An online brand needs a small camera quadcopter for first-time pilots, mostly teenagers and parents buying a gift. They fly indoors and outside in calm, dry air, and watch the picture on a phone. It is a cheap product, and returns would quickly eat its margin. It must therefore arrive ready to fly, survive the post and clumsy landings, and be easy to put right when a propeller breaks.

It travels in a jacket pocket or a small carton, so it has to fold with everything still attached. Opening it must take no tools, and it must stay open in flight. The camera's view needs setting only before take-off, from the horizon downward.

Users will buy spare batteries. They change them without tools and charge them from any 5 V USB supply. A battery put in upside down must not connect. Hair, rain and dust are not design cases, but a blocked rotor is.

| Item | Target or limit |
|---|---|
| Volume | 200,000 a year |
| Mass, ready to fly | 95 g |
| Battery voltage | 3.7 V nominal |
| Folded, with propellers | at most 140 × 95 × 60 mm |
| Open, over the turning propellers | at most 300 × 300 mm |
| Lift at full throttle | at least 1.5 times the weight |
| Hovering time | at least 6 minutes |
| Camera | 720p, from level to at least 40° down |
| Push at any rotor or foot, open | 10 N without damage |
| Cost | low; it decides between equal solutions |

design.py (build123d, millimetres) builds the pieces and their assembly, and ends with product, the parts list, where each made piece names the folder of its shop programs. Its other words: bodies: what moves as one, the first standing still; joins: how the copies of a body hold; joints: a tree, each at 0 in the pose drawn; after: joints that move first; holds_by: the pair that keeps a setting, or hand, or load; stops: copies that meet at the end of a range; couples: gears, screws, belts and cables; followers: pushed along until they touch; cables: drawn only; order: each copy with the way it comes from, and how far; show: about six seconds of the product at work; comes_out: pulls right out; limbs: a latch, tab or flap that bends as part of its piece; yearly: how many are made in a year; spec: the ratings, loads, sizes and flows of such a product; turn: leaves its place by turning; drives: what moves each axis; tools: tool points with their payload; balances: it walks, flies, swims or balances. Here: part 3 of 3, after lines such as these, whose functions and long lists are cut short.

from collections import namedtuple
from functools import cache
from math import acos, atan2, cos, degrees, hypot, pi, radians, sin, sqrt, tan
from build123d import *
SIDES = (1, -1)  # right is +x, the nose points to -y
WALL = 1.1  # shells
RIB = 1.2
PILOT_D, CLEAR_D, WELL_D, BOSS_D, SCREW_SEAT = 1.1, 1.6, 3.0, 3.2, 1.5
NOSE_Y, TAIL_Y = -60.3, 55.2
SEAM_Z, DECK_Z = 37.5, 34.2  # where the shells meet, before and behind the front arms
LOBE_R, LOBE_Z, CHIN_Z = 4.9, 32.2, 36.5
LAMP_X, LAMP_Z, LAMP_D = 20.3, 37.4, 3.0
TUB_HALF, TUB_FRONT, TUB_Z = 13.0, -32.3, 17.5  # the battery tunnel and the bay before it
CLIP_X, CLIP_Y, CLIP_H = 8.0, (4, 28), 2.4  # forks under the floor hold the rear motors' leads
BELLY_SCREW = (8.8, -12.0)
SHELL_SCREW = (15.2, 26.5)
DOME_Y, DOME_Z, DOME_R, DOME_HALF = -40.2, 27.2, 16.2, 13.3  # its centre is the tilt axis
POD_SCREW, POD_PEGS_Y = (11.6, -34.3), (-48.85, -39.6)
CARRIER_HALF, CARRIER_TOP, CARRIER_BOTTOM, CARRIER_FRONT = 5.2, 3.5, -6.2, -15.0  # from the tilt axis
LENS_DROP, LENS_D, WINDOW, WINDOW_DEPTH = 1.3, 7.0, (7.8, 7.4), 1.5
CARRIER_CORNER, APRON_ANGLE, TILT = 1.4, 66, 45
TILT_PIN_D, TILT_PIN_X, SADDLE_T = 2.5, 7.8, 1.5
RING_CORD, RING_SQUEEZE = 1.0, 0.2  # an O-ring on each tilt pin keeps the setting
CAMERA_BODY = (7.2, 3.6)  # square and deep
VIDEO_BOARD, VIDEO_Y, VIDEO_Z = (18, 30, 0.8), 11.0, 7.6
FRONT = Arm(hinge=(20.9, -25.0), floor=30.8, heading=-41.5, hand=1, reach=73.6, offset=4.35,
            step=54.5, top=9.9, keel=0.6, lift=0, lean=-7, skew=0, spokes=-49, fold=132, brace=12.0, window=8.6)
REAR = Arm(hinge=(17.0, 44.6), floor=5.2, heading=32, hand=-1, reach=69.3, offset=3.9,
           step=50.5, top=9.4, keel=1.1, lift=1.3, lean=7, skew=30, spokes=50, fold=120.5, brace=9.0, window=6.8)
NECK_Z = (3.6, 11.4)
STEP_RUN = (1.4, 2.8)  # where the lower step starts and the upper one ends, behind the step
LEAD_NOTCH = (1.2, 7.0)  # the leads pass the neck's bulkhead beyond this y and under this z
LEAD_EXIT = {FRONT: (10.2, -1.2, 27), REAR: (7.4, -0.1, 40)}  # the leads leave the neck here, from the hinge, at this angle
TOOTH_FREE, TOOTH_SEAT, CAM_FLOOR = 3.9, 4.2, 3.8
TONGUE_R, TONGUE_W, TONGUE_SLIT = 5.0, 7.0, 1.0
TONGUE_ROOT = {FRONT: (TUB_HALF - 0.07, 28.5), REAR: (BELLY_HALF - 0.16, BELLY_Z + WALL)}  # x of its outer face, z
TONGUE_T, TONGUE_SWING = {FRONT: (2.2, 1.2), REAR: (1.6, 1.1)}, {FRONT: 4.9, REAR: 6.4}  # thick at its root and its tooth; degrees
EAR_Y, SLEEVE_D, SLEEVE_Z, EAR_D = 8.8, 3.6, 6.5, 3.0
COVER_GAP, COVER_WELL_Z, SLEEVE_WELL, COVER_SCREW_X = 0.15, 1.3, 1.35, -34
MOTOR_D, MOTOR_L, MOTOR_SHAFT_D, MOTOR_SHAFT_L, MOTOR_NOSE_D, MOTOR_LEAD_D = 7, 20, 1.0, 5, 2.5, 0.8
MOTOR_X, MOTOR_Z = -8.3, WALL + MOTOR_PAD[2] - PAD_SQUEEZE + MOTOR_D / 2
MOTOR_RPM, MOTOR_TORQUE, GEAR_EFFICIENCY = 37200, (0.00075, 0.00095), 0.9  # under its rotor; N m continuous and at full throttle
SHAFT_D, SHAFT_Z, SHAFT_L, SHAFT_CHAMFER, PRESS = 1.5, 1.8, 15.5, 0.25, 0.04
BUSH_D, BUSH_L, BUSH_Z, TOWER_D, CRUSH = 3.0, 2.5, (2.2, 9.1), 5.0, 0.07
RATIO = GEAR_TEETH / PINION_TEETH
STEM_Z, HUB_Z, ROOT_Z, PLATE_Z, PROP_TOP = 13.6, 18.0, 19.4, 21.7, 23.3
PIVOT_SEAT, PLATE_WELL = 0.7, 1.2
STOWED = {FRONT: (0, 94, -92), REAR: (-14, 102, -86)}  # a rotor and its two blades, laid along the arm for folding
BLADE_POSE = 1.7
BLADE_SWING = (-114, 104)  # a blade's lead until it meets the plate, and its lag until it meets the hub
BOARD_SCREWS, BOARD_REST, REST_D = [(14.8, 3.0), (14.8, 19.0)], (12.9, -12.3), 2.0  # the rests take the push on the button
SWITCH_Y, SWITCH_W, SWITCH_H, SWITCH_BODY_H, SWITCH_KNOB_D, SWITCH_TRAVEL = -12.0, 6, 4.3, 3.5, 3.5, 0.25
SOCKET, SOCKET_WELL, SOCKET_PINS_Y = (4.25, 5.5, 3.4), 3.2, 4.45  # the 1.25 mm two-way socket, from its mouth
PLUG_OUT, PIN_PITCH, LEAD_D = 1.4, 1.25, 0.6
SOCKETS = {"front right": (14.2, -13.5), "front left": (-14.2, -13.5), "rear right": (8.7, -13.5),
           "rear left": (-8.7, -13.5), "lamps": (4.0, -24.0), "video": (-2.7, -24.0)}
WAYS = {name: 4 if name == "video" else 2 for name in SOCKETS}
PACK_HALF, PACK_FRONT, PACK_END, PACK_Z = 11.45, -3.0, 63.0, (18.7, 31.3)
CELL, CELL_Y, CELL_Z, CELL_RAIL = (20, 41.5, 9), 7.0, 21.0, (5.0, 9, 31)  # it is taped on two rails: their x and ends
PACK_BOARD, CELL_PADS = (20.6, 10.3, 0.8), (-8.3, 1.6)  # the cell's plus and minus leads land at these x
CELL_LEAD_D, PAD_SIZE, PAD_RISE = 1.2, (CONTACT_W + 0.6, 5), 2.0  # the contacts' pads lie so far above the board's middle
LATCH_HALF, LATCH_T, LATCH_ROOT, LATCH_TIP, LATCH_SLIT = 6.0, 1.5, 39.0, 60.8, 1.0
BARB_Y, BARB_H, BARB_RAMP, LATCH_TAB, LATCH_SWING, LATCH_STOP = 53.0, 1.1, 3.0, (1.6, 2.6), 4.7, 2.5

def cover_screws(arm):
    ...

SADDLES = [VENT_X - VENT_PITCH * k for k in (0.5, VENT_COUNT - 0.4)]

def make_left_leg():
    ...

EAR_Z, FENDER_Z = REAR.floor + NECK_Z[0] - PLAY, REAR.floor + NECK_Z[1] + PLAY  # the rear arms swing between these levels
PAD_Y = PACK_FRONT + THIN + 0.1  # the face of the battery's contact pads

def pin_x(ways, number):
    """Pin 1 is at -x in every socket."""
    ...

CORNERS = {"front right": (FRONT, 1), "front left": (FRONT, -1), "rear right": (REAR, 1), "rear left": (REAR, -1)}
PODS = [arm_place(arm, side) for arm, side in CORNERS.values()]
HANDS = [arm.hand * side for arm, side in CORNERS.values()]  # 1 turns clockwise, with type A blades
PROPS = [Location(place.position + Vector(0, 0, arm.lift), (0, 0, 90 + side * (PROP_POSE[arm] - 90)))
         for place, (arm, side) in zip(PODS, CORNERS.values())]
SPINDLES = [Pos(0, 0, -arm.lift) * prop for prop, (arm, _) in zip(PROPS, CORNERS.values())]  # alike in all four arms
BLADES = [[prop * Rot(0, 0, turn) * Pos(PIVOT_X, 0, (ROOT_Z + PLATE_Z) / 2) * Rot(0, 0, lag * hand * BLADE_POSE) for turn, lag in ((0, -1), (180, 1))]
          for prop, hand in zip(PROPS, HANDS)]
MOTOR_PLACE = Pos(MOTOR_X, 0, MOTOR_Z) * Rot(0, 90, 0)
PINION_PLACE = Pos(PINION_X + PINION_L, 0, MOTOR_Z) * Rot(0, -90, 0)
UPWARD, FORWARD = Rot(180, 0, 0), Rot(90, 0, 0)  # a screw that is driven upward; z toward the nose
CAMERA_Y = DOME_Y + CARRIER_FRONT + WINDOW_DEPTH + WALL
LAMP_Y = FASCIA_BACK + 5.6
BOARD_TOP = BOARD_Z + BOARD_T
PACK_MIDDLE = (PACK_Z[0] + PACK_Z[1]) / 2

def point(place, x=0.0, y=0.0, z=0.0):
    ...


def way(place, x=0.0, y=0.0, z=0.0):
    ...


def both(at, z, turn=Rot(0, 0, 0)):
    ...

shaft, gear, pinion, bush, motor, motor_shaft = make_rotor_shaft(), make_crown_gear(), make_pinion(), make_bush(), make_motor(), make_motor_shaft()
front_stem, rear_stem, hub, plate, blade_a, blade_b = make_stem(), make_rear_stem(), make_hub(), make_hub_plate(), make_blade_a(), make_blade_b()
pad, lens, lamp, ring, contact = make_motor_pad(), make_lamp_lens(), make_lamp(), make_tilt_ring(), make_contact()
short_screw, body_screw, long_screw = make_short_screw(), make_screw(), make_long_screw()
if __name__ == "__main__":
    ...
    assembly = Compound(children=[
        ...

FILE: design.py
        PODS[1] * make_left_leg(),  # Left leg-1
        *[place * Pos(sum(SADDLES) / 2, 0, WALL) * pad for place in PODS],  # Motor pad
        *[place * MOTOR_PLACE * motor for place in PODS],  # Motor
        *[place * MOTOR_PLACE * motor_shaft for place in PODS],  # Motor shaft
        *[place * PINION_PLACE * pinion for place in PODS],  # Pinion
        *[place * gear for place in PODS],  # Crown gear
        *[place * Pos(0, 0, SHAFT_Z) * shaft for place in SPINDLES],  # Rotor shaft
        *[place * Pos(0, 0, z) * bush for z in BUSH_Z for place in PODS],  # Bush
        *[place * front_stem for place in SPINDLES[:2]],  # Stem
        *[place * rear_stem for place in SPINDLES[2:]],  # Rear stem
        *[place * hub for place in PROPS],  # Hub
        *[place * plate for place in PROPS],  # Hub plate
        *[place * blade_a for place in BLADES[0] + BLADES[3]],  # Blade A
        *[place * blade_b for place in BLADES[1] + BLADES[2]],  # Blade B
        *[place * Pos(0, 0, PROP_TOP - PLATE_WELL) * short_screw for place in PROPS],  # Short screw
        *[place * short_screw for at in BOARD_SCREWS for place in both(at, BOARD_TOP)],  # Short screw
        *[place * Pos(0, s * EAR_Y, SLEEVE_WELL) * UPWARD * long_screw for place in PODS for s in SIDES],  # Long screw
        *[place * long_screw for place in both(FRONT.hinge, DECK_Z - SCREW_SEAT, UPWARD) + both(REAR.hinge, EAR_Z - SCREW_SEAT, UPWARD)],  # Long screw
        *[place * Pos(*at, COVER_WELL_Z) * UPWARD * body_screw for place, (arm, _) in zip(PODS, CORNERS.values()) for at in cover_screws(arm)],  # Screw
        *[place * body_screw for place in both(BELLY_SCREW, TUB_Z - WALL, UPWARD) + both(SHELL_SCREW, DECK_Z - SCREW_SEAT, UPWARD)],  # Screw
        *[place * body_screw for place in both(POD_SCREW, CHIN_Z - WALL, UPWARD)],  # Screw
    ])


# ---------------------------------------------------------------- product

UP, DOWN, AHEAD, BEHIND = [0, 0, 1], [0, 0, -1], [0, -1, 0], [0, 1, 0]
GREY, ORANGE = "#4a4a4c plastic", "#ff7f18 plastic"
MOTOR_NAME = "coreless motor 7 x 20, shaft 1, 3.7 V, 55000 rpm"
SWITCH_NAME = "tactile switch 6 x 6 x 4.3, surface mount, 1.6 N"
BLADE_COPIES = [("Blade A-1", "Blade A-2"), ("Blade B-1", "Blade B-2"), ("Blade B-3", "Blade B-4"), ("Blade A-3", "Blade A-4")]
RATED, PEAK = (round(torque * RATIO * GEAR_EFFICIENCY, 4) for torque in MOTOR_TORQUE)
PLUG_Z = BOARD_TOP + SOCKET[2] / 2


def made(name, material="ABS", finish=GREY, **more):
    return {name: {"folder": name.lower().replace(" ", "_"), "material": material, "finish": finish, **more}}


def run(*stations):
    """A cable's points, each heading from the one before to the one after unless it has a heading of its own."""
    out = []
    for k, (body, at, *heading) in enumerate(stations):
        a, b = stations[max(k - 1, 0)][1], stations[min(k + 1, len(stations) - 1)][1]
        out.append([body, [round(v, 2) for v in at], heading[0] if heading else [round(v, 3) for v in (Vector(*b) - Vector(*a)).normalized()]])
    return out


def to_plug(name, number):
    x, y = SOCKETS[name]
    return "frame", (x + pin_x(WAYS[name], number), y - PLUG_OUT + 0.9, PLUG_Z), BEHIND


def motor_lead(k, pole):
    """From the motor through the cover's grip, round the hinge's hub and through the body to its plug; pole 1 is plus, on pin 1.
    Folding unwinds 11 mm of it from the hub, which bows out in the body."""
    name, (arm, side) = list(CORNERS.items())[k]
    place, hand, z, end = PODS[k], HANDS[k], 7.2 + 0.45 * pole, to_plug(name, 1 if pole > 0 else 2)
    at, (along, aside, turn) = lambda u, v, w: point(place, u, hand * v, w), LEAD_EXIT[arm]
    back, body, x, lane = way(place, -1), f"{name} arm", side * end[1][0], -side * pole * MOTOR_LEAD_D / 2
    stations = [(body, at(MOTOR_X - MOTOR_L + 0.4, 1.4 * pole, MOTOR_Z), back), (body, at(COVER_SCREW_X, 2.5 * pole, MOTOR_Z), back),
                (body, at(cover_screws(arm)[0][0] + 1.5, 2.5, z - 1.25), back),
                (body, at(-arm.step - STEP_RUN[1] - RIB / 2, 2.25 + pole * MOTOR_LEAD_D / 2, LEAD_NOTCH[1] - MOTOR_LEAD_D / 2), back),
                (body, at(along - arm.reach, arm.offset + aside, z), way(place, -cos(radians(turn)), hand * sin(radians(turn))))]
    z, clip = z + arm.floor, TUB_Z - MOTOR_LEAD_D / 2 - 0.4
    inside = [((arm.hinge[0] - 2.5, arm.hinge[1] + arm.hand * 5.6, z), (-1, -arm.hand * 0.15, 0))]
    if arm == REAR:
        inside += [((CLIP_X + lane, 34.5, clip - 2.2), (0, -1, 0.45)),
                   *[((CLIP_X + lane, y, clip), AHEAD) for y in reversed(CLIP_Y)],
                   ((4.2 + lane, -8.0, clip - 0.6), (-0.2, -1, 0)), ((4.4 + lane, -12.0, TUB_Z + 2), (0.1, -0.4, 1)),
                   ((x, -19.6, DECK_Z), (0, -0.1, 1)), ((x, -19.6, PLUG_Z - 3), UP), ((x, -16.6, PLUG_Z), BEHIND)]
    return run(*stations, *[("frame", (side * p[0], *p[1:]), [side * d[0], *d[1:]]) for p, d in inside], end)


def lamp_lead(side, pole):
    """Pole 1 is the anode, on pin 1."""
    end = to_plug("lamps", 1 if pole > 0 else 2)
    x, z = end[1][0], PLUG_Z + (0.7 if side < 0 else 0)
    return run(("frame", (side * LAMP_X - pole * 1.27, LAMP_Y + 3.8, LAMP_Z), BEHIND),
               ("frame", (side * 15, -43 - side * pole * 0.6, z), [-side, 0.1, 0]),
               ("frame", (x + side * 4, -41.5 - side * pole * 0.6, z), [-side, 0.3, 0]),
               ("frame", (x, -35, z), BEHIND), ("frame", (x, -27, PLUG_Z), BEHIND), end)


def video_lead(number):
    end, top, lane = to_plug("video", number), VIDEO_Z + VIDEO_BOARD[2], number - 2.5
    x = end[1][0]
    return run(("frame", (-6.4 + lane * 1.1, VIDEO_Y - 13, top), UP), ("frame", (-4.6 + lane * 0.7, -5.5, top + 3), AHEAD),
               ("frame", (-4.2 + lane * 0.7, -15.0, TUB_Z + 0.5), [0, -0.6, 1]), ("frame", (-6.5 + lane * 0.7, -25, DOME_Z + 1), [0, -0.8, 1]),
               ("frame", (x, -29.6, PLUG_Z - 2.8), UP), ("frame", (x, -26.8, PLUG_Z), BEHIND), end)


def cell_lead(x):
    """It comes down flat on its pad."""
    y = PAD_Y + PACK_BOARD[2] + CELL_LEAD_D / 2
    return run(("battery", (x, CELL_Y, PACK_MIDDLE + 3.8), AHEAD), ("battery", (x, y + 3.8, PACK_MIDDLE + 3.8), AHEAD),
               ("battery", (x, y, PACK_MIDDLE), DOWN))

def stowed(*arms, turns=0):
    """The propellers of these arms laid along them."""
    return {f"{name} {part}": angle for name, (arm, _) in CORNERS.items() if arm in arms
            for part, angle in zip(("rotor", "blade 1", "blade 2"), (STOWED[arm][0] + 360 * turns, *STOWED[arm][1:]))}


def every(part, value, ends=("front", "rear")):
    return {f"{end} {side} {part}": value for end in ends for side in ("right", "left")}


def detent(name, copy, arm, side):
    """The tongue bends about its root, toward the body's middle."""
    (face, root), (x, y), thick = TONGUE_ROOT[arm], arm.hinge, TONGUE_T[arm][0]
    x0, x1 = sorted((side * (face - thick - 0.1), side * (x - TOOTH_FREE + 0.1)))
    return {"name": name, "of": copy, "box": [[x0, y - TONGUE_W / 2 - 0.1, root + 0.1], [x1, y + TONGUE_W / 2 + 0.1, arm.floor + NECK_Z[1]]],
            "at": [side * (face - thick / 2), y, root + 0.1], "axis": [0, -side, 0], "range": [0, TONGUE_SWING[arm]]}


bodies, joints, couples, drives, stops, limbs, followers, joins, arm_groups, cables = {"frame": ["Lower shell-1"]}, [], [], [], [], [], [], [], [], []
for k, (name, (arm, side)) in enumerate(CORNERS.items()):
    n, place, hand, title = k + 1, PODS[k], HANDS[k], name.capitalize()
    shell, cover, seat = f"{title} arm-1", f"{title} cover-1", "Lower shell-1" if arm == FRONT else "Belly-1"
    legs, stem_copy = [["Right leg-1"], ["Left leg-1"], [], []][k], f"Stem-{n}" if arm == FRONT else f"Rear stem-{n - 2}"
    screws = [f"{kind}-{2 * n - j}" for kind in ("Long screw", "Screw") for j in (1, 0)]
    bodies[f"{name} arm"] = [shell, cover, f"Motor-{n}", f"Motor pad-{n}", f"Bush-{n}", f"Bush-{n + 4}", *screws, *legs]
    bodies[f"{name} rotor"] = [f"Rotor shaft-{n}", f"Crown gear-{n}", stem_copy, f"Hub-{n}", f"Hub plate-{n}", f"Short screw-{n}"]
    bodies[f"{name} motor"] = [f"Motor shaft-{n}", f"Pinion-{n}"]
    joints += [{"name": f"{name} fold", "type": "hinge", "on": "frame", "moves": f"{name} arm",
                "at": [side * arm.hinge[0], arm.hinge[1], arm.floor + sum(NECK_Z) / 2], "axis": [0, 0, hand],
                "range": [0, arm.fold], "holds_by": [f"{name} detent", shell], "lifted": True,
                "after": stowed(REAR) if arm == REAR else {**stowed(REAR, FRONT), **every("fold", REAR.fold, ["rear"])}},
               {"name": f"{name} rotor", "type": "hinge", "on": f"{name} arm", "moves": f"{name} rotor",
                "at": point(place, z=BUSH_Z[1] + 1), "axis": [0, 0, -hand]},
               {"name": f"{name} motor", "type": "hinge", "on": f"{name} arm", "moves": f"{name} motor",
                "at": point(place, MOTOR_X, 0, MOTOR_Z), "axis": way(place, -hand)}]
    for j, copy, at, lag in zip((1, 2), BLADE_COPIES[k], BLADES[k], (-BLADE_POSE, BLADE_POSE)):
        joint, swing = f"{name} blade {j}", [round(end - lag, 1) for end in BLADE_SWING]
        bodies[joint] = [copy]
        joints.append({"name": joint, "type": "hinge", "on": f"{name} rotor", "moves": joint, "at": point(at),
                       "axis": [0, 0, hand], "range": swing, "holds_by": "load"})
        stops += [{"joint": joint, "at": end, "between": [copy, f"{other}-{n}"]} for end, other in zip(swing, ("Hub plate", "Hub"))]
    couples.append({"follows": f"{name} motor", "drive": f"{name} rotor", "ratio": RATIO, "between": [f"Pinion-{n}", f"Crown gear-{n}"]})
    drives.append({"joint": f"{name} rotor", "by": [f"Motor-{n}", f"Motor shaft-{n}"], "rated": RATED,
                   "peak": PEAK, "speed": round(MOTOR_RPM * 6 / RATIO)})
    stops += [{"joint": f"{name} fold", "at": 0, "between": [shell, seat]},
              {"joint": f"{name} fold", "at": arm.fold, "between": [cover, "Upper shell-1"] if arm == FRONT else [shell, "Lower shell-1"]}]
    limbs.append(detent(f"{name} detent", seat, arm, side))
    followers.append({"joint": f"{name} detent", "between": [f"{name} detent", shell], "toward": -1})
    joins += [[f"Bush-{n}", cover, "press"], [f"Bush-{n + 4}", shell, "press"], [f"Pinion-{n}", f"Motor shaft-{n}", "press"],
              [f"Crown gear-{n}", f"Rotor shaft-{n}", "press"], [stem_copy, f"Rotor shaft-{n}", "press"],
              [f"Motor pad-{n}", cover, "glue"], *[[copy, cover, "glue"] for copy in legs]]
    arm_groups += [
        {"group": f"{name} spindle", "steps": [{"put": [f"Rotor shaft-{n}"]}, {"put": [f"Crown gear-{n}"], "from": DOWN, "travel": 10}]},
        {"group": f"{name} drive", "steps": [{"put": [f"Motor-{n}", f"Motor shaft-{n}"]},
                                             {"put": [f"Pinion-{n}"], "from": way(place, 1), "travel": 6}]},
        {"group": f"{name} floor", "steps": [{"put": [cover]}, {"put": [f"Bush-{n}", f"Motor pad-{n}"], "from": UP, "travel": 8},
                                             *[{"put": [copy], "from": DOWN, "travel": 6} for copy in legs]]},
        {"group": f"{name} arm", "steps": [
            {"put": [shell]}, {"put": [f"Bush-{n + 4}"], "from": DOWN, "travel": 14}, {"put": [f"@{name} spindle"], "from": DOWN, "travel": 20},
            {"put": [stem_copy], "from": UP, "travel": 6},  # pressed while the shaft's lower end can stand on an anvil
            {"put": [f"@{name} drive"], "from": DOWN, "travel": 12}, {"put": [f"@{name} floor"], "from": DOWN, "travel": 10},
            {"put": screws, "from": DOWN, "travel": 12}, {"put": [f"Hub-{n}"], "from": UP, "travel": 6},
            {"put": list(BLADE_COPIES[k]), "from": UP, "travel": 8}, {"put": [f"Hub plate-{n}"], "from": UP, "travel": 5},
            {"put": [f"Short screw-{n}"], "from": UP, "travel": 7}]}]
    # red and white are plus. Under a crown gear the motor, seen on its shaft's end, turns as its rotor does from above:
    # type A takes a clockwise motor (red and blue leads), type B an anticlockwise one (white and black)
    cables += [{"d": MOTOR_LEAD_D, "finish": f"{colour} pvc", "through": motor_lead(k, pole)}
               for pole, colour in zip(SIDES, ("red", "blue") if hand > 0 else ("white", "black"))]

# Supply: one lithium polymer cell, 3.7 V, 600 mAh, 12 A at most, charged at 0.25 A from 5 V by the battery board, whose lamp shows it.
#   The protection board at the cell's end is its fuse: it opens at 10 A, under 2.75 V, over 4.28 V and, by its thermistor, over 60 C.
# Battery rail, 3.7 V, 7 A: cell, battery board, two contacts, flight board.
#   Pin 1 of every socket is plus.
#   Motors, 1.6 A each at full throttle: transistors Q1 to Q4, sockets J1 to J4, two leads through each arm, ordered to length.
#     A blocked one would draw 5.6 A. The processor reads a shunt under each transistor, and cuts the motors after 0.2 s over 2 A.
#   Lamps, 15 mA: transistor Q5, socket J5.
#   Video board, 0.3 A: transistor Q7 in its plus, socket J6, whose pins 3 and 4 are the processor's serial line; the camera hangs on its flex.
# Logic rail, 3.0 V, 40 mA, from U1: processor, radio, inertial sensor and barometer, all on the flight board, as is the power switch.
# The handset's stop button turns Q1 to Q4 off; their gates are pulled low without it.
cables += [{"d": LEAD_D, "finish": f"{colour} pvc", "through": lamp_lead(side, pole)}
           for side in SIDES for pole, colour in zip(SIDES, ("red", "black"))]
cables += [{"d": LEAD_D, "finish": f"{colour} pvc", "through": video_lead(number)} for number, colour in enumerate(("red", "black", "yellow", "green"), 1)]
cables += [{"d": CELL_LEAD_D, "finish": f"{colour} silicone", "through": cell_lead(x)} for x, colour in zip(CELL_PADS, ("red", "black"))]
cables.append({"d": 0.3, "finish": "black plastic", "through": run(
    ("camera", (0, CAMERA_Y + CAMERA_BODY[1], DOME_Z - LENS_DROP), BEHIND), ("camera", (0, DOME_Y - 2, DOME_Z - 0.5), [0, 1, 0.2]),
    ("frame", (0, TUB_FRONT - 2, DOME_Z + 1), BEHIND), ("frame", (0, TUB_FRONT + 3, DOME_Z + 1), BEHIND),
    ("frame", (1, -12, TUB_Z + 0.5), DOWN), ("frame", (0, -7.5, VIDEO_Z + 1.4), BEHIND),
    ("frame", (0, VIDEO_Y - VIDEO_BOARD[1] / 2 + 0.5, VIDEO_Z + 1.4), BEHIND))})

SHOW_TURNS = 5
SOCKET_COPIES, PLUG_COPIES = ([*(f"{kind.capitalize()}-{n}" for n in range(1, len(SOCKETS))), f"Video {kind}-1"] for kind in ("socket", "plug"))

product = {
    "name": "Folding camera quadcopter",
    "yearly": 200000,
    "pieces": {
        **made("Lower shell"), **made("Upper shell"), **made("Belly"), **made("Fascia"), **made("Camera pod"), **made("Lens carrier"),
        **made("Lamp lens", "PC", "#3f6fc4 plastic"),
        **{name: entry for corner in CORNERS for part in ("arm", "cover") for name, entry in made(f"{corner.capitalize()} {part}").items()},
        **made("Right leg"), **made("Left leg"), **made("Hub"), **made("Hub plate"), **made("Blade A", "PP", ORANGE), **made("Blade B", "PP", ORANGE),
        **made("Pinion", "PA6", "white plastic"), **made("Crown gear", "acetal (POM)", "black plastic"), **made("Stem", "acetal (POM)"),
        **made("Rear stem", "acetal (POM)"), **made("Rotor shaft", "stainless steel 304", "steel"),
        **made("Battery case"), **made("Battery lid"), **made("Battery board", "FR4", "green"), **made("Flight board", "FR4", "green"),
        **made("Contact", "phosphor bronze", "gold", flexible=True), **made("Barometer foam", "foam", "black foam"),
        **made("Motor pad", "foam", "black foam"),
        "Motor": {"bought": MOTOR_NAME, "material": "steel, nickel plated", "finish": "nickel", "grams": 3.5},  # with its leads
        "Motor shaft": {"bought": MOTOR_NAME, "material": "stainless steel", "finish": "steel", "grams": 0.18},
        "Bush": {"bought": "sintered bronze bush 1.5 x 3 x 2.5", "material": "sintered bronze, oil-soaked", "finish": "bronze", "grams": 0.09},
        "Tilt ring": {"bought": f"ORING {TILT_PIN_D}x{RING_CORD:g}", "material": "rubber", "finish": "black rubber"},
        "Lamp": {"bought": "LED 3", "finish": "clear", "grams": 0.12},
        "Camera": {"bought": "camera module 720p, 7 x 7, with flat flex", "material": "plastic", "finish": "#38383a plastic", "grams": 0.5},
        "Video board": {"bought": "Wi-Fi video module 720p with antenna and serial port, 3.7 V 0.3 A", "material": "FR4", "finish": "green", "grams": 2.5},
        "Cell": {"bought": "lithium polymer pouch cell 902040, 3.7 V, 600 mAh, 20 C, with protection board and thermistor",
                 "material": "foil pouch, lithium polymer", "finish": "silver foil", "grams": 15.5},
        "Switch": {"bought": SWITCH_NAME, "material": "pa6", "finish": "black plastic", "grams": 0.25},
        "Switch knob": {"bought": SWITCH_NAME, "material": "pom", "finish": "grey plastic", "grams": 0.025},
        "Socket": {"bought": "board socket 1.25 mm, 2 way, right angle, 2 A", "material": "pa6", "finish": "white plastic", "grams": 0.06},
        "Plug": {"bought": "keyed crimp plug 1.25 mm, 2 way, 2 A", "material": "pa6", "finish": "white plastic", "grams": 0.05},
        "Video socket": {"bought": "board socket 1.25 mm, 4 way, right angle, 2 A", "material": "pa6", "finish": "white plastic", "grams": 0.1},
        "Video plug": {"bought": "keyed crimp plug 1.25 mm, 4 way, 2 A", "material": "pa6", "finish": "white plastic", "grams": 0.08},
        "Short screw": {"bought": "TAPPING 1.4x4", "finish": "blackened steel"},
        "Screw": {"bought": "TAPPING 1.4x6", "finish": "blackened steel"},
        "Long screw": {"bought": "TAPPING 1.4x8", "finish": "blackened steel"},
    },
    "bodies": {**bodies, "camera": ["Lens carrier-1", "Camera-1", "Tilt ring-1", "Tilt ring-2"],
               "battery": ["Battery case-1", "Battery lid-1", "Battery board-1", "Cell-1"], "switch": ["Switch knob-1"]},
    "joins": [
        *joins, ["Camera-1", "Lens carrier-1", "glue"], ["Video board-1", "Belly-1", "glue"],
        ["Barometer foam-1", "Flight board-1", "glue"], ["Switch-1", "Flight board-1", "solder"],
        *[join for n in (1, 2) for join in ([f"Lamp lens-{n}", "Fascia-1", "glue"], [f"Lamp-{n}", f"Lamp lens-{n}", "glue"],
                                            [f"Contact-{n}", "Flight board-1", "solder"])],
        *[join for fixed, loose in zip(SOCKET_COPIES, PLUG_COPIES) for join in ([fixed, "Flight board-1", "solder"], [loose, fixed, "press"])],
        ["Battery lid-1", "Battery case-1", "snap"], ["Cell-1", "Battery case-1", "glue"],
    ],
    "joints": [
        *joints,
        {"name": "camera tilt", "type": "hinge", "on": "frame", "moves": "camera", "at": [0, DOME_Y, DOME_Z],
         "axis": [1, 0, 0], "range": [0, TILT], "holds_by": ["Tilt ring-1", "Camera pod-1"]},
        {"name": "battery", "type": "slide", "on": "frame", "moves": "battery", "at": [0, TAIL_Y, PACK_MIDDLE],
         "axis": BEHIND, "range": [0, TAIL_Y - PACK_FRONT + 2], "comes_out": True,
         "after": {"battery latch": LATCH_SWING}, "holds_by": ["Battery case-1", "Lower shell-1"]},
        {"name": "switch", "type": "slide", "on": "frame", "moves": "switch",
         "at": [0, SWITCH_Y, BOARD_TOP + SWITCH_H], "axis": DOWN, "range": [0, SWITCH_TRAVEL]},
    ],
    "limbs": [
        *limbs,
        {"name": "battery latch", "of": "Battery case-1", "box": [[-LATCH_HALF - 0.4, LATCH_ROOT, PACK_Z[0] - LATCH_TAB[1] - 0.5],
                                                                  [LATCH_HALF + 0.4, LATCH_TIP + 0.4, PACK_Z[0] + LATCH_T + 0.1]],
         "at": [0, LATCH_ROOT, PACK_Z[0] + LATCH_T / 2], "axis": [1, 0, 0], "range": [0, LATCH_SWING]},
    ],
    "couples": couples,
    "followers": followers,
    "stops": [*stops, {"joint": "camera tilt", "at": 0, "between": ["Lens carrier-1", "Camera pod-1"]},
              {"joint": "camera tilt", "at": TILT, "between": ["Lens carrier-1", "Camera pod-1"]},
              {"joint": "battery", "at": 0, "between": ["Battery case-1", "Lower shell-1"]}],
    "drives": drives,
    "tools": [{"on": "Camera-1", "at": [0, DOME_Y + CARRIER_FRONT, DOME_Z - LENS_DROP], "payload_kg": 0}],  # it carries only its camera
    "balances": True,
    "cables": cables,
    # The camera's flex and the plugs from below go through the hatch while both sides are open; all is plugged in before the top goes on.
    # The cell's leads are soldered to its board on the bench, and the two go into the case together.
    "order": [
        *arm_groups,
        {"group": "belly", "steps": [{"put": ["Belly-1"]}, {"put": ["Video board-1"], "from": UP, "travel": 14}]},
        {"group": "board", "steps": [{"put": ["Flight board-1"]}, {"put": ["Switch-1", "Switch knob-1"], "from": UP, "travel": 5},
                                     {"put": SOCKET_COPIES, "from": UP, "travel": 5},
                                     {"put": ["Contact-1", "Contact-2"], "from": DOWN, "travel": 5},
                                     {"put": ["Barometer foam-1"], "from": UP, "travel": 5}]},
        {"group": "nose", "steps": [{"put": ["Fascia-1"]}, {"put": ["Lamp lens-1", "Lamp lens-2"], "from": BEHIND, "travel": 5},
                                    {"put": ["Lamp-1", "Lamp-2"], "from": BEHIND, "travel": 7}]},
        {"group": "lens", "steps": [{"put": ["Lens carrier-1"]}, {"put": ["Camera-1"], "from": BEHIND, "travel": 25},
                                    *[{"put": [f"Tilt ring-{n}"], "from": [side, 0, 0], "travel": 4} for n, side in enumerate(SIDES, 1)]]},
        {"group": "chin", "steps": [{"put": ["Camera pod-1"]},
                                    {"put": ["@lens"], "from": UP, "travel": 26,
                                     "turn": {"at": [0, DOME_Y, DOME_Z], "axis": [1, 0, 0], "angle": 38}}]},
        {"group": "pack", "steps": [{"put": ["Battery case-1"]}, {"put": ["Battery board-1", "Cell-1"], "from": UP, "travel": 14},
                                    {"put": ["Battery lid-1"], "from": UP, "travel": 12}]},
        {"put": ["Lower shell-1"]},
        {"put": ["@chin"], "from": DOWN, "travel": 25},
        {"put": ["@rear right arm", "@rear left arm"], "from": DOWN, "travel": 30},
        {"put": ["@belly"], "from": DOWN, "travel": 25},
        {"put": ["Long screw-11", "Long screw-12", "Screw-9", "Screw-10"], "from": DOWN, "travel": 20},
        {"put": ["@board"], "from": UP, "travel": 22},
        {"put": [f"Short screw-{n}" for n in range(5, 9)], "from": UP, "travel": 8},
        {"put": ["@nose"], "from": UP, "travel": 12},
        {"put": ["@front right arm", "@front left arm"], "from": UP, "travel": 15},
        {"put": PLUG_COPIES, "path": [[0, -3.6, 0], [0, 0, 8]]},
        {"put": ["Upper shell-1"], "from": UP, "travel": 20},
        {"put": ["Long screw-9", "Long screw-10", *(f"Screw-{n}" for n in range(11, 15))], "from": DOWN, "travel": 12},
        {"put": ["@pack"], "from": BEHIND, "travel": 62},
    ],
    "show": [
        {"move": {"switch": SWITCH_TRAVEL}, "seconds": 0.2},
        {"move": {"switch": 0}, "light": True, "seconds": 0.2},
        {"move": {**every("rotor", 360 * SHOW_TURNS), "camera tilt": TILT}, "light": True, "seconds": 2.4, "steady": True},
        {"move": {**stowed(FRONT, REAR, turns=SHOW_TURNS), "camera tilt": 0}, "seconds": 0.7},
        {"move": every("fold", REAR.fold, ["rear"]), "seconds": 0.7},
        {"move": every("fold", FRONT.fold, ["front"]), "seconds": 0.7},
        {"move": every("fold", 0, ["front"]), "seconds": 0.5},
        {"move": every("fold", 0, ["rear"]), "seconds": 0.5},
        {"move": {**every("blade 1", 0), **every("blade 2", 0), **every("rotor", 360 * (SHOW_TURNS + 1))}, "seconds": 0.6},
    ],
    "spec": {"grams": 95, "volts": 3.7},
}
